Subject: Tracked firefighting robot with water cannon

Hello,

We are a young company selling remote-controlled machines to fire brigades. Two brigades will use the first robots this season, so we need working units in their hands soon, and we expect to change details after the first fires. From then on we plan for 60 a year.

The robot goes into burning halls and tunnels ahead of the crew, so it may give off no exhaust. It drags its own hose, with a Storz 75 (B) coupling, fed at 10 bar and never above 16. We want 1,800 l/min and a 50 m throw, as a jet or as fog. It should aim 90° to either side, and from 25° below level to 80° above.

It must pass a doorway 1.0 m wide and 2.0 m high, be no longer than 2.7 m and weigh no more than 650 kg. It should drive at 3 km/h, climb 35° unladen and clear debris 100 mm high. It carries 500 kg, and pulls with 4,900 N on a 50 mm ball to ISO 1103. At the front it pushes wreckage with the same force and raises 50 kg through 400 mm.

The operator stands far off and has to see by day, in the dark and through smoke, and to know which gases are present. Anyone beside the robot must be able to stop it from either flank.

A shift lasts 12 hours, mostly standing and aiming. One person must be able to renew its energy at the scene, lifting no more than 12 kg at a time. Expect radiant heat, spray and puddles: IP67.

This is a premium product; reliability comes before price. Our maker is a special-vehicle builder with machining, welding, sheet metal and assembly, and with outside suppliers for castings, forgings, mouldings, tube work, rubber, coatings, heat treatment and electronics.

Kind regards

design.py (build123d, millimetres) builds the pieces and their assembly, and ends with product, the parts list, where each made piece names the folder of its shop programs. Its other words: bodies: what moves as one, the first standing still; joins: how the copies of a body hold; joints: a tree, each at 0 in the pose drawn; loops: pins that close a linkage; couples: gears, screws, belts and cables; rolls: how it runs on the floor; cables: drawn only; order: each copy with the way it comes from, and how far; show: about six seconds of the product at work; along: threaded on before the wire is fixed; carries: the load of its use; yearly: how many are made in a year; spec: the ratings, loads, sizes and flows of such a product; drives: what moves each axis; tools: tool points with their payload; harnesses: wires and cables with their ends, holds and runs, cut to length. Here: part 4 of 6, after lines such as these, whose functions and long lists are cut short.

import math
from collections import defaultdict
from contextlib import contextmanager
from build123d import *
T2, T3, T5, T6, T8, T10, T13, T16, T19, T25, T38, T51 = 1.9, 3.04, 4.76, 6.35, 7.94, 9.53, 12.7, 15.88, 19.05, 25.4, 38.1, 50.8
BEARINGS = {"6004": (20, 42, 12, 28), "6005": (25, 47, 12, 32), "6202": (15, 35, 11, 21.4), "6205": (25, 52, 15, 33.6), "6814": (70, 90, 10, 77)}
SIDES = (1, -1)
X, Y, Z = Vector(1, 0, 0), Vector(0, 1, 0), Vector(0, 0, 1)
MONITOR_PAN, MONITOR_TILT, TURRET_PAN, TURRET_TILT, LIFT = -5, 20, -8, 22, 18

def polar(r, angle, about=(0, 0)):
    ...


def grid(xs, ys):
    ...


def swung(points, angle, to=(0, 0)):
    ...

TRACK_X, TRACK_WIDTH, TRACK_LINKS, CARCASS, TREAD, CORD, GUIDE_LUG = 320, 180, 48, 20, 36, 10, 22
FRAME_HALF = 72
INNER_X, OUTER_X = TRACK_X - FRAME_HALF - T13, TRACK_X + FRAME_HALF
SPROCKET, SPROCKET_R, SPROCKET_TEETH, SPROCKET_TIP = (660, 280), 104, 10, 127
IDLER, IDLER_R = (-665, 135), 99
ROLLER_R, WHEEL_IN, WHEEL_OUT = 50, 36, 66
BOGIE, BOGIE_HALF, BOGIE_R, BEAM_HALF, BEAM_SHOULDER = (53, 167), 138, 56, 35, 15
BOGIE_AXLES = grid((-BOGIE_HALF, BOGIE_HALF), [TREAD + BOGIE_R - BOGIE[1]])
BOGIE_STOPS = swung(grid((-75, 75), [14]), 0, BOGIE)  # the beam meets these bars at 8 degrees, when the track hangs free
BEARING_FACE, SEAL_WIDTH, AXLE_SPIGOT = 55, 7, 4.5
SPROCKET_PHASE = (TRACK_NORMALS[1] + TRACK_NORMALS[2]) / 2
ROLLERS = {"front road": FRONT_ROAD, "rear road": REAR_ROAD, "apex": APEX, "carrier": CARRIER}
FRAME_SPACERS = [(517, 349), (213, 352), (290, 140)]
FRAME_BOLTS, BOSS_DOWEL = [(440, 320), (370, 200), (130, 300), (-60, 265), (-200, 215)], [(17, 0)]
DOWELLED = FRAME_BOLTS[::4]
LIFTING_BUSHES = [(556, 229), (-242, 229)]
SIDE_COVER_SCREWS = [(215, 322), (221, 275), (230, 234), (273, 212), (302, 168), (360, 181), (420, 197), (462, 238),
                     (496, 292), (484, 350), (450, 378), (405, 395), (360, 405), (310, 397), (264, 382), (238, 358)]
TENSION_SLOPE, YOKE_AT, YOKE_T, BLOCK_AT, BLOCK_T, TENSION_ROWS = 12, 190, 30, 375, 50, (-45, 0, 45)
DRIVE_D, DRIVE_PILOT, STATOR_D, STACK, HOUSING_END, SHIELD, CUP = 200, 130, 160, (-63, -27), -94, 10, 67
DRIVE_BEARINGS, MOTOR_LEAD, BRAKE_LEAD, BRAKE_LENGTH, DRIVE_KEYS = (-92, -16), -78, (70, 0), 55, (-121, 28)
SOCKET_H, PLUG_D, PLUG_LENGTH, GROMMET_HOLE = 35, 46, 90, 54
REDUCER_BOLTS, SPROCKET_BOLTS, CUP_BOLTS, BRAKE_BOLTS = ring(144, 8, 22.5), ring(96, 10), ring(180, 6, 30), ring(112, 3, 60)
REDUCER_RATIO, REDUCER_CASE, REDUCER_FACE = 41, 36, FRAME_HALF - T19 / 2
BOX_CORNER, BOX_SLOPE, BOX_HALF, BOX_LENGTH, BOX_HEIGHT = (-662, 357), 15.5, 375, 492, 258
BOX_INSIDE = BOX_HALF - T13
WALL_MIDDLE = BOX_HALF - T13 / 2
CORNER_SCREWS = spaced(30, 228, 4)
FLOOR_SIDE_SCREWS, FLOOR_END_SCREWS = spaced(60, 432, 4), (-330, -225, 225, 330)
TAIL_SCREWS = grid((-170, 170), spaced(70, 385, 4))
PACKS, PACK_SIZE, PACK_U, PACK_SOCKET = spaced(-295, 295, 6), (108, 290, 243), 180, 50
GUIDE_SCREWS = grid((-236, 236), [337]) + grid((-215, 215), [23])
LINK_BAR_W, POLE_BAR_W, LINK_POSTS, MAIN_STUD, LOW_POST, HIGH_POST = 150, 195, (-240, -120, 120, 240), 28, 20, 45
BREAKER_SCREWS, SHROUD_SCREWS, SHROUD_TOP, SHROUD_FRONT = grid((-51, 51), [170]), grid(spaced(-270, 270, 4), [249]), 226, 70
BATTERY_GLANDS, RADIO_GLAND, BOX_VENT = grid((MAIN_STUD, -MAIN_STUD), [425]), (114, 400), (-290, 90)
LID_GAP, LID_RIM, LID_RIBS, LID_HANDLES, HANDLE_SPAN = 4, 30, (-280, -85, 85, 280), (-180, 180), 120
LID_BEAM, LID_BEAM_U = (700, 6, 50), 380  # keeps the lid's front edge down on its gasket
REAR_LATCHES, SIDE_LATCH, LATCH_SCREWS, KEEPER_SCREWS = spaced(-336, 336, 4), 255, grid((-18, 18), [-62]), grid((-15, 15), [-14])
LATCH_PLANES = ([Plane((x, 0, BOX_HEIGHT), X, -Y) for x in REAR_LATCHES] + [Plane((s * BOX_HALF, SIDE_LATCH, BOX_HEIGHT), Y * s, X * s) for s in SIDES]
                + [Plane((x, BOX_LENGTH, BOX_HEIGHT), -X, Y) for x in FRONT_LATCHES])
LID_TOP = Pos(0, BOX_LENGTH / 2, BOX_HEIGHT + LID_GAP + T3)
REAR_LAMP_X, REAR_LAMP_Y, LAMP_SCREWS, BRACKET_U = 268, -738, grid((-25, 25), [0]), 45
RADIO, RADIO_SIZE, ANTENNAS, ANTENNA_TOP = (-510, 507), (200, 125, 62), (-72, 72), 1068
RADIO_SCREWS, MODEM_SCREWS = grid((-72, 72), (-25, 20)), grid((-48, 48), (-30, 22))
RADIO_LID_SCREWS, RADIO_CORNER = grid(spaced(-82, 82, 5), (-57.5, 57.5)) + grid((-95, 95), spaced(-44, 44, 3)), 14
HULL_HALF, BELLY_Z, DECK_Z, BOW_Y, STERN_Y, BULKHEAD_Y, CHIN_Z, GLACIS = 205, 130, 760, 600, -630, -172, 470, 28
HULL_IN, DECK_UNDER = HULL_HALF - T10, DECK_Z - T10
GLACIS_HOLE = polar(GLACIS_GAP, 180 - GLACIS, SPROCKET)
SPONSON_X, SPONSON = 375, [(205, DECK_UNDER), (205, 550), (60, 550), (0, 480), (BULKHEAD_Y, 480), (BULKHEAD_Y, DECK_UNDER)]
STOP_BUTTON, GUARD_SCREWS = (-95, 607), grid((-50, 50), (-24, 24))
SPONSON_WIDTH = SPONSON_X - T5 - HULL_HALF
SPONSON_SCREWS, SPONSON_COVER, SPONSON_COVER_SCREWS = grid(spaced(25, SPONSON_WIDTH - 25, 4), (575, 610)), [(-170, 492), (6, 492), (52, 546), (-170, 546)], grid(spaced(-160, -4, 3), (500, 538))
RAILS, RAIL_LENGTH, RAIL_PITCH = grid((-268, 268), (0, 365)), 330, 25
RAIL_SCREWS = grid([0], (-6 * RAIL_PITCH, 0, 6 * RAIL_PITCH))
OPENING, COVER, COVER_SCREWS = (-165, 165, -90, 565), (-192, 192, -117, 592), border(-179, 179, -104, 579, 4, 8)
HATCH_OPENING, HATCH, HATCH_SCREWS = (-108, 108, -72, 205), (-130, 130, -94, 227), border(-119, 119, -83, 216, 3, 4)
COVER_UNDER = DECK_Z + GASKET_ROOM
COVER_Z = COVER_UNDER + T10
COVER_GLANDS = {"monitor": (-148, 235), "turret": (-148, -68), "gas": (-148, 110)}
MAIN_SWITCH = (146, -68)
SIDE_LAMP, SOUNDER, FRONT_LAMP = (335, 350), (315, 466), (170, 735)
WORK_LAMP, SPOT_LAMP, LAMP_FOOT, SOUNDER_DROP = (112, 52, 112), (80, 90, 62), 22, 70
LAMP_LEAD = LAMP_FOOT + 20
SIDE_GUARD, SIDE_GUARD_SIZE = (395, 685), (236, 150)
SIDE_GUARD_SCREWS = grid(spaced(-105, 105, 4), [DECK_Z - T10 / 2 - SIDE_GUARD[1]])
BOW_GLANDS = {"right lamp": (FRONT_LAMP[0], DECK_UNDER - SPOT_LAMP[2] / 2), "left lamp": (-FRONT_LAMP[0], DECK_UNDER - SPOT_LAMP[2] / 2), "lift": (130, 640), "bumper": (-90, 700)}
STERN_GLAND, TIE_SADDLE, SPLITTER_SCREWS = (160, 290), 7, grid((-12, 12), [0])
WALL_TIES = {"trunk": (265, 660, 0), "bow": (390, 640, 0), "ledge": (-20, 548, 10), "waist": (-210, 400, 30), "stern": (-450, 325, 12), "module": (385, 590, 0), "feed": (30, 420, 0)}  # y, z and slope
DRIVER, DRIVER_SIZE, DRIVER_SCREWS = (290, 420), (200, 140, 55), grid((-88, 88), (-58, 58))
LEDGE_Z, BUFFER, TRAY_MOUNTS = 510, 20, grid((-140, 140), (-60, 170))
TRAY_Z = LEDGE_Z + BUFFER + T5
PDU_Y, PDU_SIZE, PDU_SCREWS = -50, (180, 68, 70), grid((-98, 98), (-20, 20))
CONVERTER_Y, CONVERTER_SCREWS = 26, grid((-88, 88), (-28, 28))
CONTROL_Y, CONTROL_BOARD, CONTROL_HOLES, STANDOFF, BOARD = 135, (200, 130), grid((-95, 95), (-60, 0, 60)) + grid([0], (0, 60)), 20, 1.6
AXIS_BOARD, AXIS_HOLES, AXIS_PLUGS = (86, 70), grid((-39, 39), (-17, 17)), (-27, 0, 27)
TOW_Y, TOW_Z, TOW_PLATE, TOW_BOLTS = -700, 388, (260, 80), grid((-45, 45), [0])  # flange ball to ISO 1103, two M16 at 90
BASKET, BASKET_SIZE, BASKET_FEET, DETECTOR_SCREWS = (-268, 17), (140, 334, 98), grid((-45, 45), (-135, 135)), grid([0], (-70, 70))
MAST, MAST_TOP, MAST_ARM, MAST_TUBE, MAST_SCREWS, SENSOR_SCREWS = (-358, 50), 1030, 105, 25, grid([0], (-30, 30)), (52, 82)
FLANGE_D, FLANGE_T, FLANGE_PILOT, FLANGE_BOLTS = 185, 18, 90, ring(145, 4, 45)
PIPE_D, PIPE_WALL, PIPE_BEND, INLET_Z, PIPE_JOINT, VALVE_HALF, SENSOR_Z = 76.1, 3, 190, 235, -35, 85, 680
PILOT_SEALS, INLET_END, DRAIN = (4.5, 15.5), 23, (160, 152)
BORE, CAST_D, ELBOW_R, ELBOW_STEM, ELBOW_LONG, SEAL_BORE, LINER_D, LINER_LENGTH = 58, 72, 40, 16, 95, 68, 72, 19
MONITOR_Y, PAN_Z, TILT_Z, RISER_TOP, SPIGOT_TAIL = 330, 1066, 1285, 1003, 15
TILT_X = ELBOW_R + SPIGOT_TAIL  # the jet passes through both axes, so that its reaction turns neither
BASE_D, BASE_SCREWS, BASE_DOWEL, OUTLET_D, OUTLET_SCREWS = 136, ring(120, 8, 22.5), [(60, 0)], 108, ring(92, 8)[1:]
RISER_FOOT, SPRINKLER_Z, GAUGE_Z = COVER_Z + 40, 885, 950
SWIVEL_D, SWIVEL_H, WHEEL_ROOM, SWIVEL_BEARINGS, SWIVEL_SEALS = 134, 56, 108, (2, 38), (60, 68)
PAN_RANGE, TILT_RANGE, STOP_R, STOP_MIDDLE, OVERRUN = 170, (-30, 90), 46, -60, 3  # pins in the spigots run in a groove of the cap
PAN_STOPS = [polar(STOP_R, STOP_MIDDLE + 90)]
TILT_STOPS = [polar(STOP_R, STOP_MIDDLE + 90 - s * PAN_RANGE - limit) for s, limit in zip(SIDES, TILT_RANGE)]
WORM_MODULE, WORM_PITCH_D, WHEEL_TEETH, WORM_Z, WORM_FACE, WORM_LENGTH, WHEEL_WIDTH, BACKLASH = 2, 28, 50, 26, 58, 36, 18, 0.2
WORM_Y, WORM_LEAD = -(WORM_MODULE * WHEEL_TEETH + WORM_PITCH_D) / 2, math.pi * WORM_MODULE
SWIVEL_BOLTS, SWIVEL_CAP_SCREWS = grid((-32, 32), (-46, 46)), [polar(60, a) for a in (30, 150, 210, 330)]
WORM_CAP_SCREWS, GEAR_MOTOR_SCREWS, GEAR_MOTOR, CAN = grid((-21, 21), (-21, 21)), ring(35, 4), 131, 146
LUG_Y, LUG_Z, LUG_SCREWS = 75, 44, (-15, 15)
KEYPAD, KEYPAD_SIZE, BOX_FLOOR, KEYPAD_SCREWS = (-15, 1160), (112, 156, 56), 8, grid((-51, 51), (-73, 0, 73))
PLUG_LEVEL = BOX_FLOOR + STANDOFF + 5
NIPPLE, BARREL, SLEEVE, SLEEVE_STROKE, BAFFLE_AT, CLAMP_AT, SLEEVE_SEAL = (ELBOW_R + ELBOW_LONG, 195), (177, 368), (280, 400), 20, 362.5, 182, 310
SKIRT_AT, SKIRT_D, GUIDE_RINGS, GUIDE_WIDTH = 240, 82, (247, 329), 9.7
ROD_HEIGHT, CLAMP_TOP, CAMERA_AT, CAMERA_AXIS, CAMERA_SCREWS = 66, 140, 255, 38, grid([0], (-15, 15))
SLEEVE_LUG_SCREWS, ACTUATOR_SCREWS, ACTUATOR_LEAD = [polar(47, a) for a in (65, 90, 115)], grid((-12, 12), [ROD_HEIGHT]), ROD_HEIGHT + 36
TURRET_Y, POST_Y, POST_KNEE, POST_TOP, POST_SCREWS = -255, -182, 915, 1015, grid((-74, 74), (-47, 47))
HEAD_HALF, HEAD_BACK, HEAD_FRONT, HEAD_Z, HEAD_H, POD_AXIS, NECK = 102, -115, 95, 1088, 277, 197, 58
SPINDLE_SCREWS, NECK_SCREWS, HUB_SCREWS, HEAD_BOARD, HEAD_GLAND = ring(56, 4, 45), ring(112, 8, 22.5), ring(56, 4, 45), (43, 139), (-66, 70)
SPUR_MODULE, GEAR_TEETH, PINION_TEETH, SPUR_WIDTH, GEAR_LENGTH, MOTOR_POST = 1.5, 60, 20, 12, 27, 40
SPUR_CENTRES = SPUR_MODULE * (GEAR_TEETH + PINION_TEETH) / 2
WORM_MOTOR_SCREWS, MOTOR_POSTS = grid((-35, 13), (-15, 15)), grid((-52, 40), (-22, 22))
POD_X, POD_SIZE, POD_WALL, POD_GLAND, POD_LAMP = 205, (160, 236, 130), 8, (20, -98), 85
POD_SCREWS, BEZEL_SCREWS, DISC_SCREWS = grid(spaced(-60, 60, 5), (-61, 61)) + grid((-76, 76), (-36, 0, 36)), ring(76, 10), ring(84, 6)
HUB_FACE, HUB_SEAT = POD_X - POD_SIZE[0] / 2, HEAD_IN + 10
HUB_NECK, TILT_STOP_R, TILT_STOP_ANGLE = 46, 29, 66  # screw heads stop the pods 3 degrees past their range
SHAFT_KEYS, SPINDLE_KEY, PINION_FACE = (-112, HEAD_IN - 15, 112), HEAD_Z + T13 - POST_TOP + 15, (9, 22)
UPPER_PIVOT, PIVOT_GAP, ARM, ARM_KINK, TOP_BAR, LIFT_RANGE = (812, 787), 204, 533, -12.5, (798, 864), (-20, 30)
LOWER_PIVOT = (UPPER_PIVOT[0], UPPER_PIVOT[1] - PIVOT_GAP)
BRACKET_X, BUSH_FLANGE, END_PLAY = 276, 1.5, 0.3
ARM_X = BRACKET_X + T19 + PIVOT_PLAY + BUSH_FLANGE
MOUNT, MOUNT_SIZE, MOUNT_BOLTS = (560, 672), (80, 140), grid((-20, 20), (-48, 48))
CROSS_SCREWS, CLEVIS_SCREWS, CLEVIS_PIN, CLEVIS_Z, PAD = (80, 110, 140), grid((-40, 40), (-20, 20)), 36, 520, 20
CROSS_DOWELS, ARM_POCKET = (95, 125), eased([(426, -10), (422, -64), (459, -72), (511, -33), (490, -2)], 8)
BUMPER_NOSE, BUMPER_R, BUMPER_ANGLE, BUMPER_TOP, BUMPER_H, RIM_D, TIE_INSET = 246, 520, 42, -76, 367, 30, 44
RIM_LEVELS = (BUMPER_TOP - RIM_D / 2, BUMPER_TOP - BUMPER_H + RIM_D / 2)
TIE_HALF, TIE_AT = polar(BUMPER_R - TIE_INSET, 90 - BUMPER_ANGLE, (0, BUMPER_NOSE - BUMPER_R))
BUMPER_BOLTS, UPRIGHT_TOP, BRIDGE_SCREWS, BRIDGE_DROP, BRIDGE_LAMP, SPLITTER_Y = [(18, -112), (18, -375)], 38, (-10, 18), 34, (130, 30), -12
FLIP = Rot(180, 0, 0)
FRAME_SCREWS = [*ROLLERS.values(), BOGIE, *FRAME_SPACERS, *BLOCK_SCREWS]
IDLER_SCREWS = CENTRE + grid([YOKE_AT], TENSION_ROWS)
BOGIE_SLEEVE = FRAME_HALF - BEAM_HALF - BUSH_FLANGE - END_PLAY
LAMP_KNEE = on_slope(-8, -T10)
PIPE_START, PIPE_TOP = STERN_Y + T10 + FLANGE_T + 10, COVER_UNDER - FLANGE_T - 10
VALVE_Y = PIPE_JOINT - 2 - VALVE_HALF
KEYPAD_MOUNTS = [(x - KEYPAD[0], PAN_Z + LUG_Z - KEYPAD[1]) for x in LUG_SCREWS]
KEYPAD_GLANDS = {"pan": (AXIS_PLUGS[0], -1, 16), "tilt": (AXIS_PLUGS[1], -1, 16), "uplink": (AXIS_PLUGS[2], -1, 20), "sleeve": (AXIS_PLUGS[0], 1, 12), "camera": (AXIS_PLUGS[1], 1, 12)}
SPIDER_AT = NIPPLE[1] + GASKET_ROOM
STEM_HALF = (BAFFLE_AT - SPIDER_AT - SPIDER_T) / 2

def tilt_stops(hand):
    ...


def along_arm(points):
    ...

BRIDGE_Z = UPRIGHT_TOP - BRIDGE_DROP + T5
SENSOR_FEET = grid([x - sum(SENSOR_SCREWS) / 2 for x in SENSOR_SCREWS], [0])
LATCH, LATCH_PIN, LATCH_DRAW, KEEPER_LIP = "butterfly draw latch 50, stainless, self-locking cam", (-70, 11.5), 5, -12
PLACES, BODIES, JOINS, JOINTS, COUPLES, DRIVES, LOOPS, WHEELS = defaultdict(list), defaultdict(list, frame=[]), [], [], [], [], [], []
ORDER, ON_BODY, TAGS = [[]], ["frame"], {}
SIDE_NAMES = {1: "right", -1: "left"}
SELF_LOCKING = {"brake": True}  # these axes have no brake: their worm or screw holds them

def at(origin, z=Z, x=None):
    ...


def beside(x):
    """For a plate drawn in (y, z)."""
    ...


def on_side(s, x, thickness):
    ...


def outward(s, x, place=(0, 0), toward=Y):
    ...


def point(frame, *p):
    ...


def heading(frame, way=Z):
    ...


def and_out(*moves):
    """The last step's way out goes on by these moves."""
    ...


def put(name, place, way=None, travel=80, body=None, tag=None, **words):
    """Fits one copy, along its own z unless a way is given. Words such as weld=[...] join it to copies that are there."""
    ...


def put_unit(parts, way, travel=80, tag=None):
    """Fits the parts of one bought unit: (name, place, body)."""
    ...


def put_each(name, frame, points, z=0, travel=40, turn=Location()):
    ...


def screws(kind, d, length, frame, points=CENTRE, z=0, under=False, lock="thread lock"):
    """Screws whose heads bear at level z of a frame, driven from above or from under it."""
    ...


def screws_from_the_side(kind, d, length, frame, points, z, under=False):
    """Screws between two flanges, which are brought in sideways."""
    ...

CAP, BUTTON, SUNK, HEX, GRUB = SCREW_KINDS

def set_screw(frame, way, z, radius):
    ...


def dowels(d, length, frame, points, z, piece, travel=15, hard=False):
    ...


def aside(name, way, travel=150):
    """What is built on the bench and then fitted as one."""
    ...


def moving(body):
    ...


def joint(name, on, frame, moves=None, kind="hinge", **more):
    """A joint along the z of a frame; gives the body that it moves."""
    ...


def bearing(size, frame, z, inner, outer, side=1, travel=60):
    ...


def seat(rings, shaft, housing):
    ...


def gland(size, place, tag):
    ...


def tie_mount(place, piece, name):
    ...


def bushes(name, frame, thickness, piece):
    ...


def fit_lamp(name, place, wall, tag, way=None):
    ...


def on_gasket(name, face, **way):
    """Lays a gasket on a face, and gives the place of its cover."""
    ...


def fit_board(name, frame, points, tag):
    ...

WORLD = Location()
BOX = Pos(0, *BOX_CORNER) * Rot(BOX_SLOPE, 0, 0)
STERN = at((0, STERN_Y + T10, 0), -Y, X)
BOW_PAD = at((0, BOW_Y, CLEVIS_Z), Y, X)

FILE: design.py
def build_hull():
    belly = put("Belly", WORLD)
    sides = {s: put("Hull side", on_side(s, HULL_IN, T10), X * s, weld=[belly]) for s in SIDES}
    both = list(sides.values())
    stern = put("Stern plate", STERN, weld=[belly, *both])
    for s, side in sides.items():
        for p in FRAME_BOLTS:
            put("Dowel boss" if p in DOWELLED else "Frame boss", outward(s, HULL_HALF, p), tag=f"boss {s} {p}", weld=[side])
        put("Driver pad", at((s * HULL_IN, *DRIVER), X * -s, Y), Z, 420, weld=[side])
        put("Tray ledge", Pos(0, 0, LEDGE_Z - T10) if s > 0 else Pos(0, 0, LEDGE_Z) * Rot(0, 180, 0), Z, 300, weld=[side])
    bulkhead = put("Bulkhead", at((0, BULKHEAD_Y + T5, 0), -Y, X), Z, 300, weld=both)
    put("Tail plate", BOX * Pos(0, 0, -2 * T10), weld=[*both, stern, bulkhead])
    deck = put("Deck", Pos(0, 0, DECK_UNDER), weld=[*both, belly, bulkhead])
    for s, side in sides.items():
        wall = put("Sponson wall", on_side(s, HULL_HALF, SPONSON_WIDTH), X * s, 200, weld=[side, deck])
        put("Sponson face", on_side(s, SPONSON_X - T5, T5), X * s, weld=[wall, deck])
        put("Bumper mount", outward(s, HULL_HALF, MOUNT), travel=200, weld=[side])
    put("Clevis pad", BOW_PAD, weld=[belly, *both])
    cheeks = [put("Tow cheek", on_side(s, 105, T16), -Y, weld=[stern]) for s in SIDES]
    put("Tow plate", at((0, TOW_Y, TOW_Z), -Y, X), weld=cheeks)

    for s, side in SIDE_NAMES.items():
        tie_mount(at((s * RADIO_GLAND[0], BULKHEAD_Y + T5, 526), Y, Z), bulkhead, f"{side} bulkhead")
        and_out(Y * 100, Z * 300)
    for name, (x, z) in BOW_GLANDS.items():
        gland(12 if "lamp" in name else 16, at((x, BOW_Y, z), Y), f"bow {name} gland")
    for s, side in SIDE_NAMES.items():
        put("Plug grommet", at((s * (INNER_X + MOTOR_LEAD), *GLACIS_HOLE), (0, *polar(1, 180 - GLACIS))), (0, *polar(1, -GLACIS)), 20)
        gland(12, at((s * STERN_GLAND[0], STERN_Y, STERN_GLAND[1]), -Y), f"{side} rear lamp gland")
        gland(12, outward(s, HULL_HALF, (SIDE_LAMP[1], DECK_UNDER - LAMP_LEAD)), f"{side} side lamp gland")
        gland(12, outward(s, HULL_HALF, (SOUNDER[1], DECK_UNDER - SOUNDER_DROP)), f"{side} sounder gland")
        for name, (y, z, slope) in WALL_TIES.items():
            tie_mount(at((s * HULL_IN, y, z), X * -s, (0, *polar(1, slope))), sides[s], f"{side} {name}")
            and_out(X * -s * 100, Y * (250 - y), Z * 500)
        driver = at((s * (HULL_IN - T10), *DRIVER), X * -s, Y)
        put("Motor driver", driver, tag=f"{side} driver", path=[[-s * 100, 0, 0], [0, 0, 500]])
        screws(CAP, 6, 16, driver, DRIVER_SCREWS, 8)
        and_out(X * -s * 80, Z * 500)
        guard = outward(s, SPONSON_X, STOP_BUTTON)
        put("Stop guard", guard)
        screws(BUTTON, 4, 12, guard, GUARD_SCREWS, 7)
        put("Stop button", guard, tag=f"{side} stop")
        fit_lamp("Work lamp", at((s * SIDE_LAMP[0], SIDE_LAMP[1], DECK_UNDER), -Z, Y * s), T10, f"{side} side lamp", X * s)
        fit_lamp("Spot lamp", at((s * FRONT_LAMP[0], FRONT_LAMP[1], DECK_UNDER), -Z, -X), T10, f"{side} front lamp", Y)
        sounder = at((s * SOUNDER[0], SOUNDER[1], DECK_UNDER), -Z, Y * s)
        put("Sounder", sounder, X * s, 120, tag=f"{side} sounder")
        screws(BUTTON, 6, 20, sounder, LAMP_SCREWS, -T10, under=True)
        for name, origin, points in (("Side grille", SIDE_GUARD, SIDE_GUARD_SCREWS), ("Sponson cover", (0, 0), SPONSON_COVER_SCREWS)):
            put(name, on_side(s, SPONSON_X, T2) * Pos(*origin), X * s)
            screws(BUTTON, 4, 10, beside(s * (SPONSON_X + T2)) * Pos(*origin), points, under=s < 0)
        screws(BUTTON, 5, 8, at((0, SPONSON[0][0], 0), Y, -X), [(s * (HULL_HALF + x), z) for x, z in SPONSON_SCREWS])


def build_inside():
    inlet, outlet = STERN * Pos(0, INLET_Z), Pos(0, MONITOR_Y, COVER_UNDER)
    valve, port = at((0, VALVE_Y, INLET_Z), Y, Z), at((0, MONITOR_Y - 49, SENSOR_Z), -Y)
    with aside("feed pipe", Y, 430):
        flange = put("Inlet flange", inlet)
        straight = put("Feed pipe", at((0, PIPE_START, INLET_Z), Y), weld=[flange])
        unit = put_unit([("Water valve", valve), ("Valve disc", valve, joint("water valve", "frame", at(valve.position), range=[0, 90]))], Y)
    and_out((0, 150, 230), Z * 450)
    JOINS.append([unit[0], straight, "weld"])
    DRIVES.append({"joint": "water valve", "by": unit, "rated": 25, "peak": 25, "speed": 18})
    screws(HEX, 16, 30, inlet, FLANGE_BOLTS, T10)
    put("Thread gasket", inlet * Pos(0, 0, T10 + INLET_END))
    put("Hose coupling", inlet * Pos(0, 0, T10), travel=120)
    put("Drain valve", STERN * Pos(*DRAIN, T10), travel=12)
    clamp = put("Pipe clamp", at((0, PIPE_JOINT, INLET_Z), Y, -X), clamp=unit[:1], path=[[0, 100, 0], [0, 0, 600]])
    with aside("feed bend", Y, 55):
        bend = put("Feed bend", at((0, PIPE_JOINT + 2, INLET_Z), Y, Z), clamp=[clamp])
        put("Deck flange", outlet, weld=[bend])
        put("Sensor socket", port, weld=[bend])
        put("Pressure sensor", port, travel=15)
    and_out(Z * 600)
    put_each("Rubber mount", WORLD, TRAY_MOUNTS, LEDGE_Z, 12)
    with aside("electronics", Z, 400):
        put("Electronics tray", Pos(0, 0, TRAY_Z - T5))
        put("Power distribution unit", Pos(0, PDU_Y, TRAY_Z))
        screws(BUTTON, 5, 12, Pos(0, PDU_Y, TRAY_Z), PDU_SCREWS, 6)
        put("Converter", Pos(0, CONVERTER_Y, TRAY_Z))
        screws(BUTTON, 4, 10, Pos(0, CONVERTER_Y, TRAY_Z), CONVERTER_SCREWS, 4)
        fit_board("Control board", Pos(0, CONTROL_Y, TRAY_Z), CONTROL_HOLES, "control board")
    screws(BUTTON, 6, 12, WORLD, TRAY_MOUNTS, TRAY_Z)


def build_drive(s, sprocket):
    side = SIDE_NAMES[s]
    axis = outward(s, INNER_X, SPROCKET, (0, *polar(1, 180 - GLACIS)))
    rotor, inward = joint(f"{side} rotor", "frame", at((s * INNER_X, *SPROCKET), -X)), X * -s
    with aside(f"{side} motor", inward):
        housing = put("Motor housing", axis)
        front = bearing("6005", axis, DRIVE_BEARINGS[1], rotor, "frame", -1, 100)
        stator = put("Drive stator", axis, inward, 100, tag=f"{side} stator", glue=[housing])  # structural epoxy, joined and cured at 120 C, so that the housing shrinks onto it
        put("Motor socket", axis * at((DRIVE_D / 2, 0, MOTOR_LEAD), X, Y), travel=15, tag=f"{side} motor socket")
        with aside(f"{side} rotor set", inward), moving(rotor):
            shaft = put("Rotor shaft", axis)
            magnets = put("Drive rotor", axis, inward, 120, glue=[shaft])
            for z in DRIVE_KEYS:
                put("Key", axis * Pos(9.5, 0, z), heading(axis, X), 10, press=[shaft])
        rear = bearing("6005", axis, DRIVE_BEARINGS[0], rotor, "frame", -1)
        seat(front, shaft, housing)
        seat(rear, shaft, put("End shield", axis * Pos(0, 0, HOUSING_END), inward))
        put("Shaft seal", axis * Pos(0, 0, -2.5), press=[housing])  # after the shaft, since its bore lets the anvil reach the front bearing's inner ring
        back = axis * Pos(0, 0, HOUSING_END - SHIELD)
        put_unit([("Brake body", back * FLIP), ("Brake disc", back * FLIP, rotor)], inward, tag=f"{side} brake")
        screws(CAP, 6, 65, back * FLIP, BRAKE_BOLTS, BRAKE_LENGTH)
        put("Brake cup", back, inward)
        screws(CAP, 8, 90, back, CUP_BOLTS, -CUP, under=True)
    face, wheel = axis * Pos(0, 0, T13), outward(s, INNER_X + T13, SPROCKET, (0, *polar(1, SPROCKET_PHASE)))
    _, output, pinion = put_unit([("Reducer case", face), ("Reducer output", wheel, sprocket), ("Reducer input", face, rotor)], X * s)
    screws(CAP, 8, 65, face, REDUCER_BOLTS, REDUCER_CASE)
    with moving(sprocket):
        teeth = put("Sprocket", wheel * Pos(0, 0, REDUCER_FACE))
        screws(CAP, 10, 35, wheel, SPROCKET_BOLTS, REDUCER_FACE + T19)
    COUPLES.append({"follows": rotor, "drive": sprocket, "ratio": REDUCER_RATIO, "between": [pinion, output], "unit": True})
    DRIVES.append({"joint": sprocket, "by": [stator, magnets], "rated": 330, "peak": 800, "speed": 486, "brake": True})
    return teeth


def build_wheel(kind, body, place):
    """A roller or idler on its fixed axle. Side thrust goes from the wheel's shoulder through bearing and spacer into the plate."""
    name, size = {"Roller": ("Track roller", "6004"), "Idler": ("Idler wheel", "6205")}[kind]
    joint(body, "frame", at(place.position, -X))
    with aside(body + " set", heading(place)):
        wheel, axle = put(name, place, body=body), put(kind + " axle", place, travel=150)
        for half in (place * FLIP, place):
            seat(bearing(size, half, BEARING_FACE - BEARINGS[size][2], "frame", body), axle, wheel)
            put(kind + " spacer", half, travel=30)
            put(kind + " seal", half * Pos(0, 0, WHEEL_OUT - 1 - SEAL_WIDTH), travel=30, body=body, press=[wheel])
    return body, wheel


def build_bogie(s):
    side, place, wheels = SIDE_NAMES[s], beside(s * TRACK_X) * Pos(*BOGIE), []
    bogie = joint(f"{side} bogie", "frame", place, range=[-3, 3], holds_by="load")  # it rocks on the track, which ends its travel
    put("Bogie sleeve", outward(s, TRACK_X - FRAME_HALF, BOGIE), travel=150)
    with aside(bogie + " set", X * s), moving(bogie):
        beam = put("Bogie beam", place)
        bushes("Flanged bush", place * Pos(0, 0, -BEAM_HALF), 2 * BEAM_HALF, beam)
        for end, p in zip(("rear", "front"), BOGIE_AXLES):
            hub = place * Pos(*p)
            with moving(pair := joint(f"{side} {end} bogie wheels", bogie, at(hub.position, -X))):
                axle = put("Bogie axle", hub, travel=100)
                for half in (hub, hub * FLIP):
                    seat(bearing("6004", half, BEAM_SHOULDER, pair, bogie), axle, beam)
                    put("Roller seal", half * Pos(0, 0, BEAM_HALF - 0.4 - SEAL_WIDTH), travel=30, body=bogie, press=[beam])
                    wheel = put("Bogie wheel", half)
                    screws(BUTTON, 10, 30, half, z=61)
            wheels.append((pair, wheel))
    put("Bogie sleeve", outward(s, OUTER_X - BOGIE_SLEEVE, BOGIE))
    return wheels


def build_track(s):
    side, out, slope = SIDE_NAMES[s], X * s, Vector(0, *polar(1, TENSION_SLOPE))
    sprocket = joint(f"{side} sprocket", "frame", at((s * TRACK_X, *SPROCKET), -X))
    middle, fork = beside(s * TRACK_X), outward(s, TRACK_X, IDLER, slope)
    plate_screws = lambda points, face: screws(SUNK, 10, 30, middle, points, face * (FRAME_HALF + T13), under=face < 0)
    for p in DOWELLED:
        dowels(8, 16, outward(s, INNER_X, p), BOSS_DOWEL, -7, TAGS[f"boss {s} {p}"][0])
    with aside(f"{side} track frame", out, 250):
        put(f"{side.title()} inner plate", beside(s * INNER_X))
        teeth = build_drive(s, sprocket)
        wheels = [build_wheel("Roller", f"{side} {name} roller", outward(s, TRACK_X, p)) for name, p in ROLLERS.items()]
        for name, p in grid(["Frame spacer"], FRAME_SPACERS) + grid(["Bogie stop"], BOGIE_STOPS) + [("Bogie shaft", BOGIE)]:
            put(name, outward(s, TRACK_X, p))
        put("Tensioner block", fork * Pos(BLOCK_AT, 0))
        plate_screws(FRAME_SCREWS, -s)
        wheels += build_bogie(s)
        with aside(f"{side} idler fork", -slope):
            yoke = put("Idler yoke", fork * Pos(YOKE_AT, 0))
            for row in TENSION_ROWS[::2]:
                put("Guide rod", fork * at((YOKE_AT - YOKE_T / 2, row, 0), X), press=[yoke])
            put("Tension stud", fork * at((YOKE_AT + 235, 0, 0), X), glue=[yoke])  # the glue is thread lock
            for name, back in (("Tension nut", 17.8), ("Tension nut", 3), ("Tension washer", 0)):  # in the open between the plates; the track pulls them on the block
                put(name, fork * at((BLOCK_AT - BLOCK_T / 2 - back, 0, 0), -X), slope, 150)
            for half in (fork * FLIP, fork):
                if half is fork:
                    wheels.append(build_wheel("Idler", f"{side} idler", fork))
                    screws(SUNK, 10, 30, fork, z=-FRAME_HALF - T13, under=True)
                put("Idler plate", half * Pos(0, 0, FRAME_HALF))
                screws(SUNK, 10, 30, half, IDLER_SCREWS[half is not fork:], FRAME_HALF + T13)
    screws(CAP, 12, 35, middle, FRAME_BOLTS, -s * FRAME_HALF, under=s < 0)
    put("Motor plug", TAGS[f"{side} motor socket"][1] * Pos(0, 0, SOCKET_H), travel=42, tag=f"{side} motor plug")  # from inside the hull, through its grommet
    and_out(X * -s * 20, Z * 450)  # clear of the deck's edge
    track = put("Rubber track", middle, in_place="wound")  # endless, and levered round the wheels with the idler drawn in
    outer = put(f"{side.title()} side plate", beside(s * OUTER_X), out)
    plate_screws(FRAME_SCREWS, s)
    for p in LIFTING_BUSHES:
        put("Lashing socket", outward(s, OUTER_X + T13 - 3, p))
    put("Side cover", on_side(s, OUTER_X + T13, T3), out)
    screws(BUTTON, 5, 12, middle, SIDE_COVER_SCREWS, s * (FRAME_HALF + T13 + T3), under=s < 0)
    COUPLES.extend({"follows": body, "drive": sprocket, "between": [wheel, teeth], "belt": track} for body, wheel in wheels)
    WHEELS.append(list(wheels[-1]))


BARS = BOX * at((0, BOX_LENGTH - T13, 0), -Y, X)
RADIO_FRAME = outward(1, BOX_HALF, RADIO)
LATCHES = [BOX * plane.location for plane in LATCH_PLANES]
LINK_FACE, POLE_FACE = BARS * Pos(0, LINK_BAR_W, LOW_POST + T6), BARS * Pos(0, POLE_BAR_W, HIGH_POST + T6)


def build_battery_box():
    for size, p, tag in ((25, BATTERY_GLANDS[0], "plus gland"), (25, BATTERY_GLANDS[1], "minus gland"), (16, RADIO_GLAND, "tail gland")):
        gland(size, BOX * Pos(*p, -T10), tag)
    with aside("battery box", heading(BOX), 400):
        put("Box floor", BOX)
        for s, side in SIDE_NAMES.items():
            put(f"{side.title()} box side", BOX * beside(s * BOX_INSIDE), X * s)
        screws(BUTTON, 6, 20, BOX, grid((-WALL_MIDDLE, WALL_MIDDLE), FLOOR_SIDE_SCREWS), -T10, under=True)
        for name, u, front in (("Box rear", T13, False), ("Box front", BOX_LENGTH, True)):
            wall = BOX * at((0, u, 0), -Y, X)
            put(name, wall, heading(BOX, Y if front else -Y))
            screws(BUTTON, 6, 25, wall, grid((-WALL_MIDDLE, WALL_MIDDLE), CORNER_SCREWS), 0 if front else T13, under=front)
        screws(BUTTON, 6, 20, BOX, grid(FLOOR_END_SCREWS, (T13 / 2, BOX_LENGTH - T13 / 2)), -T10, under=True)
        put("Breather", BARS * Pos(*BOX_VENT, -T13) * FLIP, travel=10)
        put("Pack guide", BOX, travel=280)
        tie_mount(BOX * at((BOX_INSIDE, 348, 104), -X, Y), "Right box side-1", "box")
        screws(BUTTON, 6, 35, BOX, GUIDE_SCREWS, T25)
        put_each("Low insulator", BARS, grid(LINK_POSTS, [LINK_BAR_W]), travel=12)
        put("Battery breaker", BARS)
        screws(BUTTON, 4, 12, BARS, BREAKER_SCREWS, 4)
        for name, face, length in (("Link", LINK_FACE, 16), ("Pole", POLE_FACE, 12)):
            if face is POLE_FACE:
                put_each("High insulator", BARS, grid(LINK_POSTS, [POLE_BAR_W]), travel=12)
            for s, side in SIDE_NAMES.items():
                put(name + " bar", face * Pos(0, 0, -T6) * Rot(0, 0, 90 - 90 * s), tag=f"{side} {name.lower()}")
            screws(BUTTON, 6, 16, face, grid(LINK_POSTS, [0]))
            screws(BUTTON, 6, 10, face, grid(PACKS, [0]))
            screws(BUTTON, 8, length, face, grid((-MAIN_STUD, MAIN_STUD), [0]))
        for k, place in enumerate(LATCHES, 1):
            wing, hook = f"latch {k}", f"latch {k} draw"
            parts = put_unit([("Latch base", place), ("Latch wing", place, wing), ("Latch hook", place, hook)], heading(place))
            screws(BUTTON, 4, 12, place, LATCH_SCREWS, 3)
            joint(wing, "frame", place * at((0, *LATCH_PIN), X), range=[0, 30], after={hook: LATCH_DRAW}, holds_by=[parts[2], f"Latch keeper-{k}"])
            joint(hook, wing, place * at((0, -47, 13.6), Y), kind="slide", range=[0, LATCH_DRAW], holds_by=parts[1:])
        for s, side in SIDE_NAMES.items():
            with aside(f"{side} rear light", heading(BOX, -Y)):
                put("Rear lamp bracket", Pos(s * REAR_LAMP_X, 0, 0))
                fit_lamp("Work lamp", Pos(s * REAR_LAMP_X, REAR_LAMP_Y, LAMP_KNEE[1]) * Rot(0, 0, 180), T5, f"{side} rear lamp")
            screws(BUTTON, 6, 12, BOX * Pos(s * REAR_LAMP_X, BRACKET_U), LAMP_SCREWS, -T10 - T5, under=True)
        with aside("radio", X):
            put("Radio housing", RADIO_FRAME)
            put("Radio modem", RADIO_FRAME * Pos(0, 0, BOX_FLOOR))
            screws(BUTTON, 4, 10, RADIO_FRAME, MODEM_SCREWS, BOX_FLOOR + 4)
            for k, x in enumerate(ANTENNAS):
                put("Antenna", RADIO_FRAME * at((x, RADIO_SIZE[1] / 2, 36), Y), tag=f"antenna {k}")
        screws(BUTTON, 6, 20, RADIO_FRAME, RADIO_SCREWS, -T13, under=True)
    screws(SUNK, 8, 20, BOX, TAIL_SCREWS, -0.5)
    hitch = at((0, TOW_Y - PAD, TOW_Z), -Y, X)
    ball = hitch * at((0, 100, 70), Y)
    pin, _ = put_unit([("Tow ball", ball), ("Tow jaw", hitch)], -Y)
    put("Ball cap", ball, travel=62, press=[pin])
    and_out(Y * -100)
    screws(HEX, 16, 40, hitch, TOW_BOLTS, 22)

def close_up():
    radio_lid = on_gasket("Radio gasket", RADIO_FRAME * Pos(0, 0, RADIO_SIZE[2]))
    put("Radio lid", radio_lid)
    screws(BUTTON, 4, 12, radio_lid, RADIO_LID_SCREWS, T5)
    hatch = on_gasket("Hatch gasket", Pos(0, 0, COVER_Z), way=X, travel=600)
    put("Hatch", hatch, path=[[0, 0, 12], [600, 0, 0]])
    screws(BUTTON, 6, 16, hatch, HATCH_SCREWS, T5)
    put("Breather", hatch * Pos(0, 0, T5), travel=10)
    put("Bar shroud", BARS, heading(BOX), 150)
    screws(CAP, 4, 12, BARS, SHROUD_SCREWS, 3, lock="nylon patch")  # liquid thread lock would crack the polycarbonate
    top = BOX * LID_TOP
    with aside("lid set", heading(BOX), 100):
        lid = put("Box lid", top * FLIP)
        for x in LID_RIBS:
            put("Lid rib", top * Pos(x, 0), weld=[lid])
        put("Lid beam", top * Pos(0, LID_BEAM_U - BOX_LENGTH / 2, -T3) * FLIP, weld=[lid])
        for place in LATCHES:
            put("Latch keeper", place)
            screws(BUTTON, 3, 6, place, KEEPER_SCREWS, 3.5 + T3)
        for x in LID_HANDLES:
            put("Lid handle", top * Pos(x, 0))
        screws(BUTTON, 6, 12, top, grid(LID_HANDLES, (-HANDLE_SPAN / 2, HANDLE_SPAN / 2)), -T3, under=True)
        put("Lid gasket", top * FLIP * Pos(0, 0, T3), glue=[lid], rests=["Box rear-1", "Box front-1"])  # the latches squeeze it by a third on all four walls
        for u in (PACK_U - 100, PACK_U + 95):
            put("Pack pad", top * Pos(0, u - BOX_LENGTH / 2, -T3) * FLIP, glue=[lid])
    ORDER[-1][-1]["aside"] = {f"Latch hook-{k}": heading(place, (0, LATCH_DRAW, 25)) for k, place in enumerate(LATCHES, 1)}  # the hooks stand open


CARRIER_FRAME = Pos(0, *polar(ARM, LIFT, UPPER_PIVOT))
LIFT_FOOT = Vector(0, BOW_Y + PAD + CLEVIS_PIN, CLEVIS_Z)


def cross_frame(pivot, lift=LIFT):
    return Pos(0, *pivot) * Rot(lift, 0, 0) * Pos(0, ARM / 2, 0) * Rot(ARM_KINK, 0, 0) * Pos(0, 0, -T25 / 2)


def rod_eye(lift=LIFT):
    return (cross_frame(UPPER_PIVOT, lift) * Pos(0, CROSS_SCREWS[1], -CLEVIS_PIN)).position


def build_bumper():
    def pins(points):
        for s, p in grid(SIDES, points):
            pin = outward(s, BRACKET_X + T19, p)
            put("Pivot pin", pin)
            put("Large washer", pin * Pos(0, 0, -T19) * FLIP, travel=20)
            screws(BUTTON, 8, 16, pin, z=-T19 - 3, under=True)

    def clevis_bolt(place):
        put("Clevis bolt", at(place + X * 27.5, X))
        put("Lock nut", at(place - X * 27.5, -X), travel=20)

    across = lambda p: at((0, *p), X)
    tips = [polar(ARM, LIFT, p) for p in (UPPER_PIVOT, LOWER_PIVOT)]
    for s in SIDES:
        put("Bumper bracket", on_side(s, BRACKET_X, T19), X * s, 120)
        screws(CAP, 12, 40, outward(s, BRACKET_X + T19, MOUNT), MOUNT_BOLTS)
    put("Clevis", BOW_PAD * Pos(0, 0, PAD))
    screws(CAP, 8, 25, BOW_PAD, CLEVIS_SCREWS, PAD + 12)
    reach = rod_eye() - LIFT_FOOT
    cylinder, rod = at(LIFT_FOOT, reach, X), at(rod_eye(), reach, X)
    unit = put_unit([("Lift actuator", cylinder, "lift cylinder"), ("Lift actuator rod", rod, "lift rod")], heading(cylinder), 300)
    clevis_bolt(LIFT_FOOT)
    for body, pivot in (("lower arms", LOWER_PIVOT), ("upper arms", UPPER_PIVOT)):
        with aside(body + " set", Z if pivot == UPPER_PIVOT else Y, 200), moving(body):
            cross = put("Cross plate", cross_frame(pivot))
            for s in SIDES:
                place = on_side(s, ARM_X, T25) * Pos(*pivot) * Rot(0, 0, LIFT)
                dowels(6, 24, cross_frame(pivot) * outward(s, ARM_X, (0, T25 / 2)), grid(CROSS_DOWELS, [0]), -12, cross, hard=True)
                arm = put("Bumper arm", place, X * s)
                screws(BUTTON, 8, 40, place, along_arm(grid(CROSS_SCREWS, [0])), T25 * (s > 0), under=s < 0)
                for x in (0, ARM):
                    bushes("Pivot bush", place * Pos(x, 0), T25, arm)
            if pivot == UPPER_PIVOT:
                clevis = cross_frame(pivot) * Pos(0, CROSS_SCREWS[1]) * FLIP
                put("Clevis", clevis)
                screws(CAP, 8, 25, clevis, CLEVIS_SCREWS, 12)
                tie_mount(cross_frame(pivot) * at((-57, 20, 0), -Z, Y), cross, "arm")
        pins([pivot])
    with moving("upper arms"):
        clevis_bolt(rod_eye())
    put("Top bar", across(TOP_BAR), Z)
    for s in SIDES:
        screws(BUTTON, 10, 35, outward(s, BRACKET_X + T19, TOP_BAR))
    with moving("bumper"):
        for s in SIDES:
            put("Carrier upright", CARRIER_FRAME * on_side(s, BRACKET_X, T19), Y)
        pins(tips)
        with aside("bumper lights", Z):
            put("Lamp bridge", CARRIER_FRAME)
            splitter = CARRIER_FRAME * Pos(0, SPLITTER_Y, BRIDGE_Z - T5)
            put("Cable splitter", splitter * FLIP)
            screws(BUTTON, 4, 12, splitter, SPLITTER_SCREWS, T5)
            for s, side in SIDE_NAMES.items():
                fit_lamp("Spot lamp", CARRIER_FRAME * Pos(s * BRIDGE_LAMP[0], BRIDGE_LAMP[1], BRIDGE_Z), T5, f"{side} bumper lamp")
            camera = CARRIER_FRAME * Pos(0, BRIDGE_LAMP[1], BRIDGE_Z)
            put("Bullet camera", camera, tag="bumper camera")
            screws(BUTTON, 5, 12, camera, CAMERA_SCREWS, -T5, under=True)
        screws(BUTTON, 8, 20, CARRIER_FRAME, grid((-BRACKET_X - T19 / 2, BRACKET_X + T19 / 2), BRIDGE_SCREWS), UPRIGHT_TOP + T5)
        centre = CARRIER_FRAME * Pos(0, BUMPER_NOSE - BUMPER_R, 0)
        with aside("push blade", Y):
            foot = centre * Pos(0, 0, RIM_LEVELS[1] + RIM_D / 2)
            skin = put("Bumper skin", foot)
            rims = [put("Bumper rim", centre * Pos(0, 0, z), Z * s, weld=[skin]) for s, z in zip(SIDES, RIM_LEVELS)]
            put("Lifting plate", CARRIER_FRAME * beside(-T10 / 2) * Pos(BUMPER_NOSE, RIM_LEVELS[0]), Z, weld=rims[:1])
            for s in SIDES:
                put("Bumper rib", foot * Rot(0, 0, 90 + 10 * s) * Pos(BUMPER_R + T5 / 2 + 3, 0), Y, weld=[skin])
            ends = [put("Bumper end", centre * Rot(0, 0, 90 - s * BUMPER_ANGLE) * at((BUMPER_R, T5 * (s < 0), 0), -Y, X), X * s, weld=[skin, *rims]) for s in SIDES]
            with aside("blade ties", -Z, 400):
                lugs = [put("Bumper lug", CARRIER_FRAME * on_side(1, BRACKET_X - T10, T10))]
                ties = [put("Bumper tie", CARRIER_FRAME * at((0, TIE_AT, z), X, Y), -X, 120, weld=lugs + ends) for z in RIM_LEVELS]
                put("Bumper lug", CARRIER_FRAME * on_side(-1, BRACKET_X - T10, T10), -X, 120, weld=ties)
        for s in SIDES:
            screws(CAP, 12, 25, CARRIER_FRAME * beside(s * (BRACKET_X - T10)), BUMPER_BOLTS, under=s > 0)
    joint("upper arms", "frame", across(UPPER_PIVOT))
    joint("lower arms", "frame", across(LOWER_PIVOT))
    joint("bumper", "upper arms", across(tips[0]))
    joint("lift cylinder", "frame", at(LIFT_FOOT, X))
    joint("bumper lift", "lift cylinder", cylinder, "lift rod", "slide", range=[round((rod_eye(a) - LIFT_FOOT).length - reach.length) for a in LIFT_RANGE])
    LOOPS.extend([{"between": ["bumper", "lower arms"], "at": [0, *tips[1]], "axis": [1, 0, 0]}, {"between": ["lift rod", "upper arms"], "at": list(rod_eye()), "axis": [1, 0, 0]}])
    DRIVES.append({"joint": "bumper lift", "by": unit, "rated": 6000, "peak": 6000, "speed": 5, **SELF_LOCKING})


BASKET_FRAME, MAST_FRAME = Pos(*BASKET, DECK_Z + BUFFER), Pos(*MAST, DECK_Z)


def close_deck():
    put("Deck gasket", Pos(0, 0, DECK_Z))
    put("Deck cover", Pos(0, 0, COVER_UNDER))
    screws(BUTTON, 6, 20, WORLD, COVER_SCREWS, COVER_Z)
    for name, p in COVER_GLANDS.items():
        gland(12 if name == "gas" else 20, Pos(*p, COVER_Z), f"deck {name} gland")
    put("Main switch", Pos(*MAIN_SWITCH, COVER_Z), travel=40)
    for p in RAILS:
        put("Deck rail", Pos(*p, DECK_Z))
        screws(SUNK, 6, 16, Pos(*p, DECK_Z), RAIL_SCREWS, T6)
    put_each("Rubber mount", BASKET_FRAME, BASKET_FEET, -BUFFER, 12)
    with aside("gas module", Z):
        put("Detector basket", BASKET_FRAME)
        put("Gas detector", BASKET_FRAME * Pos(0, 0, T2), travel=110)
        screws(BUTTON, 6, 12, BASKET_FRAME, DETECTOR_SCREWS, under=True)
    screws(BUTTON, 6, 10, BASKET_FRAME, BASKET_FEET, T2)
    with aside("sensor mast", Z):
        foot = put("Mast foot", MAST_FRAME)
        mast = put("Mast", MAST_FRAME * Pos(0, 0, T10), weld=[foot])
        put("Mast arm", at((MAST[0] + MAST_ARM, MAST[1], MAST_TOP - MAST_TUBE / 2), -X, -Z), X, weld=[mast])
        head = Pos(MAST[0] + sum(SENSOR_SCREWS) / 2, MAST[1], MAST_TOP)
        put("Gas sensor head", head)
        screws(BUTTON, 6, 10, head, SENSOR_FEET, -2, under=True)
        and_out(Z * -40)
    screws(BUTTON, 6, 20, MAST_FRAME, MAST_SCREWS, T10)


PAN = Pos(0, MONITOR_Y, 0) * Rot(0, 0, MONITOR_PAN)
TILT = PAN * Pos(0, 0, TILT_Z) * Rot(MONITOR_TILT, 0, 0)
JET = TILT * at((0, 0, 0), Y, -X)
PAN_SWIVEL, TILT_SWIVEL = PAN * at((0, 0, PAN_Z), Z, -X), PAN * at((TILT_X, 0, TILT_Z), X, -Z)
KEYPAD_FRAME = PAN * at((KEYPAD[0], -LUG_Y, KEYPAD[1]), -Y, X)


def build_swivel(frame, keyed, spigot, inner, outer):
    """Wheel, bearings, seals and housing on a spigot."""
    with moving(inner):
        cap = put("Swivel cap", frame, travel=90, body=outer)
        seat(bearing("6814", frame, SWIVEL_BEARINGS[0], inner, outer, travel=80), spigot, cap)
        put("Key", keyed * Pos(35, 0, WORM_Z - 1), heading(keyed, X), 10, press=[spigot])
        wheel = put("Worm wheel", keyed * Pos(0, 0, WORM_Z))
        rings = bearing("6814", frame, SWIVEL_BEARINGS[1], inner, outer)
        put("Circlip", frame * Pos(0, 0, SWIVEL_BEARINGS[1] + 10.05))
        for z in SWIVEL_SEALS:
            put("Swivel seal", frame * Pos(0, 0, z))
    with moving(outer):
        seat(rings, spigot, put("Swivel housing", frame))
        screws_from_the_side(BUTTON, 6, 16, frame, SWIVEL_CAP_SCREWS, -6, under=True)
    return wheel


def build_worm_drive(name, frame, end, wheel, pose, **rating):
    axis = frame * at((0, WORM_Y, WORM_Z), X * end, Y)
    body = joint(f"monitor {name} worm", "monitor", axis)
    motor_end, knob_end = axis * Pos(0, 0, WORM_FACE), axis * FLIP * Pos(0, 0, WORM_FACE)
    turn = Rot(0, 0, -WHEEL_TEETH * pose)
    worm = put("Worm", axis * turn, heading(knob_end), 125, body, lead=WORM_LEAD, at=point(axis))
    for face in (motor_end, knob_end):
        seat(bearing("6202", face, -9, body, "monitor"), worm, f"Swivel housing-{wheel.rpartition('-')[2]}")
    cap = put("Worm cap", knob_end)
    screws(CAP, 4, 20, knob_end, WORM_CAP_SCREWS, T10)
    put("Worm seal", knob_end * Pos(0, 0, T10 - 7), press=[cap])
    with moving(body):
        put("Override knob", knob_end * Pos(0, 0, 15))
        set_screw(knob_end, X, 25, 7.5)
    with aside(f"monitor {name} motor", heading(axis), 30):
        put("Motor adapter", motor_end)
        face = motor_end * Pos(0, 0, T10) * FLIP
        unit = put_unit([(f"{name.title()} motor", face), (f"{name.title()} motor shaft", motor_end * turn * Pos(0, 0, T10) * FLIP, body)], heading(axis))
        screws(CAP, 3, 10, motor_end, GEAR_MOTOR_SCREWS, 5.5, under=True)
        put("Motor can", motor_end * Pos(0, 0, T10), travel=130, tag=f"{name} can")
        gland(16, motor_end * Pos(0, 0, T10 + CAN), f"{name} can gland")
    screws(CAP, 4, 25, motor_end, WORM_CAP_SCREWS, T10 + 6)
    COUPLES.append({"follows": body, "drive": f"monitor {name}", "ratio": -WHEEL_TEETH, "between": [worm, wheel]})
    DRIVES.append({"joint": f"monitor {name}", "by": unit, **SELF_LOCKING, **rating})


def build_nozzle():
    jet = heading(JET)
    sleeve = joint("nozzle pattern", "nozzle", JET * Pos(0, 0, SLEEVE[0]), "sleeve", "slide", range=[-SLEEVE_STROKE, 0])
    with aside("nozzle set", jet, 60):
        barrel = put("Nozzle barrel", JET)
        with aside("spider set", heading(JET, -Z), 200):
            put("Baffle spider", JET * Pos(0, 0, SPIDER_AT))
            put("Baffle stem", JET * Pos(0, 0, BAFFLE_AT - STEM_HALF))
            screws(BUTTON, 8, 30, JET, z=SPIDER_AT, under=True)
        put("Thread gasket", JET * Pos(0, 0, NIPPLE[1]), heading(JET, -Z))
        with aside("pattern drive", jet, 200):
            clamp = JET * Pos(0, 0, CLAMP_AT)
            put("Nozzle clamp", clamp, clamp=[barrel])
            unit = put_unit([("Sleeve actuator", clamp * Pos(0, 0, T19)), ("Sleeve actuator rod", clamp * Pos(0, ROD_HEIGHT, T19), sleeve)], jet)
            screws(CAP, 5, 30, clamp, ACTUATOR_SCREWS, under=True)
        screws(CAP, 6, 35, clamp * at((18, -62, T19 / 2), X))
        for name, z in (("Guide ring", GUIDE_RINGS[0]), ("Sleeve seal", SLEEVE_SEAL), ("Guide ring", GUIDE_RINGS[1])):
            put(name, JET * Pos(0, 0, z), travel=130)
        with moving(sleeve):
            with aside("sleeve set", jet):
                put("Nozzle sleeve", JET)
                put("Sleeve lug", JET * Pos(0, 0, SLEEVE[0] - T10), heading(JET, -Z))
                screws(BUTTON, 5, 20, JET, SLEEVE_LUG_SCREWS, SLEEVE[0] - T10, under=True)
            screws(BUTTON, 5, 20, JET, [(0, ROD_HEIGHT)], SLEEVE[0])
        put("Baffle", JET * Pos(0, 0, BAFFLE_AT))
        screws(BUTTON, 8, 30, JET, z=BAFFLE_AT + 16)
    shelf = TILT * Pos(0, CAMERA_AT, CLAMP_TOP)
    with aside("nozzle camera set", heading(shelf)):
        put("Camera shelf", shelf)
        put("Bullet camera", shelf * Pos(0, 0, T8), tag="nozzle camera")
        screws(BUTTON, 5, 16, shelf, CAMERA_SCREWS, under=True)
    screws(BUTTON, 5, 16, shelf, grid((-14, 14), [CLAMP_AT - CAMERA_AT + T19 / 2]), T8)
    DRIVES.append({"joint": "nozzle pattern", "by": unit, "rated": 1500, "peak": 1500, "speed": 5, **SELF_LOCKING})  # 800 N of water, the seal and the guide rings ask 1080 N


def build_monitor():
    """Aimed astern, the nozzle meets the turret unless it is raised; the controller keeps them apart."""
    joint("monitor pan", "frame", PAN_SWIVEL * Pos(0, 0, WORM_Z), "monitor", range=[-PAN_RANGE - MONITOR_PAN, PAN_RANGE - MONITOR_PAN])
    joint("monitor tilt", "monitor", TILT_SWIVEL * Pos(0, 0, WORM_Z), "nozzle", range=[limit - MONITOR_TILT for limit in TILT_RANGE])
    base, top = Pos(0, MONITOR_Y, COVER_Z), Pos(0, MONITOR_Y, RISER_TOP)
    fixed, tilting = PAN_SWIVEL * Rot(0, 0, -90 - MONITOR_PAN), TILT_SWIVEL * Rot(0, 0, MONITOR_TILT - 90)
    for z in PILOT_SEALS:
        put("Flange seal", base * Pos(0, 0, z))
    with aside("riser set", Z):
        flange = put("Riser flange", base)
        riser = put("Riser", Pos(0, MONITOR_Y, RISER_FOOT), weld=[flange])
    screws_from_the_side(HEX, 16, 45, base, FLANGE_BOLTS, FLANGE_T)
    dowels(6, 12, top, swung(BASE_DOWEL, 90), -7, riser)
    with aside("monitor set", Z), moving("monitor"):
        with moving("frame"):
            shaft = put("Pan spigot", fixed)
            put("Swivel seal", top * Pos(0, 0, -5), -Z)
            dowels(6, 12, fixed, PAN_STOPS, -SPIGOT_TAIL, shaft)
        pan_wheel = build_swivel(PAN_SWIVEL, fixed, shaft, "frame", "monitor")
        with aside("waterway", Z):
            loop = put("Waterway loop", PAN * Pos(0, 0, PAN_Z + SWIVEL_H))
            for frame in (PAN_SWIVEL, TILT_SWIVEL):
                put("Seal liner", frame * Pos(0, 0, SWIVEL_H), heading(frame, -Z), 30, glue=[loop])
        screws(CAP, 8, 20, PAN_SWIVEL, SWIVEL_BOLTS, SWIVEL_H + 9)
        with aside("tilt swivel", heading(PAN, -X)):
            with moving("nozzle"):
                outlet = put("Outlet elbow", TILT * at((ELBOW_R, 0, 0), -X, Y))
                put("Outlet nipple", JET, weld=[outlet])
                with aside("tilt spigot set", heading(tilting)):
                    shaft = put("Tilt spigot", tilting)
                    put("Swivel seal", tilting * Pos(0, 0, -SPIGOT_TAIL - 5), heading(tilting, -Z))
                    dowels(6, 12, tilting, TILT_STOPS, -SPIGOT_TAIL, shaft)
                screws(SUNK, 6, 20, tilting, swung(OUTLET_SCREWS, 180), -7)
            tilt_wheel = build_swivel(TILT_SWIVEL, tilting, shaft, "nozzle", "monitor")
        screws(CAP, 8, 20, TILT_SWIVEL, SWIVEL_BOLTS, SWIVEL_H + 9)
        build_worm_drive("pan", PAN_SWIVEL, -1, pan_wheel, MONITOR_PAN, rated=66, peak=80, speed=24)  # seals and bearings ask 15 N m under the jet
        build_worm_drive("tilt", TILT_SWIVEL, 1, tilt_wheel, MONITOR_TILT, rated=50, peak=90, speed=13)  # both peaks are the bridges' current limits
        put("Keypad box", KEYPAD_FRAME)
        screws(BUTTON, 6, 20, KEYPAD_FRAME, KEYPAD_MOUNTS, BOX_FLOOR)
        fit_board("Axis board", KEYPAD_FRAME * Pos(0, 0, BOX_FLOOR), AXIS_HOLES, "monitor board")
        for name, (x, s, size) in KEYPAD_GLANDS.items():
            gland(size, KEYPAD_FRAME * at((x, s * KEYPAD_SIZE[1] / 2, PLUG_LEVEL), Y * s), f"keypad {name} gland")
    screws_from_the_side(CAP, 6, 25, top, BASE_SCREWS, -12, under=True)
    for s in SIDES:
        put("Sprinkler", outward(s, 55, (MONITOR_Y, SPRINKLER_Z)), travel=15)
    put("Pressure gauge", outward(-1, 42, (MONITOR_Y, GAUGE_Z)), travel=15)
    with moving("nozzle"):
        build_nozzle()
    with moving("monitor"):
        front = on_gasket("Keypad gasket", KEYPAD_FRAME * Pos(0, 0, KEYPAD_SIZE[2]))
        lid = put("Keypad lid", front)
        screws(BUTTON, 4, 12, front, KEYPAD_SCREWS, T5)
        put("Keypad", front * Pos(0, 0, T5), glue=[lid])


HEAD = Pos(0, TURRET_Y, HEAD_Z) * Rot(0, 0, TURRET_PAN)
PODS = HEAD * Pos(0, 0, POD_AXIS) * Rot(TURRET_TILT, 0, 0)
CHEEKS = {s: HEAD * at((s * HEAD_HALF, 0, 0), X * -s, Y * -s) for s in SIDES}


def build_spur_drive(name, face, gear, lag):
    """Motor and pinion beside a gear whose first tooth lies lag degrees past the line of centres."""
    base = face * Rot(0, 0, 90) * Pos(0, -SPUR_CENTRES)
    body = joint(f"{name} pinion", "turret", base * Pos(0, 0, MOTOR_POST))
    motor = base * Pos(0, 0, MOTOR_POST + T3) * FLIP
    shaft = base * Pos(0, 0, MOTOR_POST + T3) * Rot(0, 0, 90 + 180 / PINION_TEETH - lag * GEAR_TEETH / PINION_TEETH) * FLIP
    put_each("Motor post", base, MOTOR_POSTS, travel=10)
    with aside(f"{name} motor set", heading(face), 40):
        put("Turret motor plate", base * Pos(0, 0, MOTOR_POST))
        unit = put_unit([("Turret motor", motor), ("Turret motor shaft", shaft, body)], heading(face), tag=f"{name} motor")
        screws(BUTTON, 4, 10, motor, WORM_MOTOR_SCREWS, T3)
        with moving(body):
            pinion = put("Turret pinion", shaft * Pos(0, 0, 4.5))
            set_screw(shaft, X, 9, 3)
    screws(BUTTON, 4, 10, base, MOTOR_POSTS, MOTOR_POST + T3)
    COUPLES.append({"follows": body, "drive": name, "ratio": GEAR_TEETH / PINION_TEETH, "between": [pinion, gear]})
    DRIVES.append({"joint": name, "by": unit, "rated": 9, "peak": 18, "speed": 20, **SELF_LOCKING})


def build_pod(s):
    side, (width, length, height) = SIDE_NAMES[s], POD_SIZE
    hub, pod_frame = PODS * outward(s, HUB_SEAT), PODS * Pos(s * POD_X, 0, 0)
    put("Key", PODS * beside(SHAFT_KEYS[s + 1]) * Pos(12.5, 0), heading(PODS, Y), 10, press=["Tilt shaft-1"])
    with moving("turret"):
        put("Hub seal", hub * Pos(0, 0, 0.1), press=[f"{side.title()} turret cheek-1"])
        screws(CAP, 6, 12, HEAD * beside(s * HEAD_HALF), tilt_stops(s), under=s < 0)
    with aside(f"{side} hub set", heading(hub)):
        put("Pod hub", hub)
        screws(CAP, 5, 8, hub * at((0, 0, 10), -Y), z=HUB_NECK / 2)  # its head meets the tilt stops
    set_screw(hub, Y, 10, 12.5)
    put(f"{side.title()} pod", pod_frame, heading(hub))
    screws(BUTTON, 6, 16, PODS * outward(s, HUB_FACE + POD_WALL), HUB_SCREWS)
    gland(12, pod_frame * Pos(s * POD_GLAND[0], POD_GLAND[1], height / 2), f"{side} pod gland")
    with aside(f"{side} pod light", heading(hub)):
        put("Pod lamp bracket", pod_frame * Rot(0, 0, 90 - 90 * s))
        fit_lamp("Spot lamp", pod_frame * Pos(0, 0, POD_LAMP), T5, f"{side} pod lamp")
    screws(BUTTON, 4, 12, pod_frame * outward(s, width / 2 + T5), DISC_SCREWS)
    front = on_gasket("Pod gasket", pod_frame * at((0, length / 2, 0), Y, X))
    with aside(f"{side} camera set", heading(front)):
        put("Pod front", front)
        put("Thermal camera" if s > 0 else "Day camera", front, heading(front, -Z), tag=f"{side} pod camera")
        put("Lens bezel", front * Pos(0, 0, T5))
        screws(BUTTON, 4, 20, front, BEZEL_SCREWS, T5 + T8)
    screws(BUTTON, 4, 12, front, POD_SCREWS, T5)
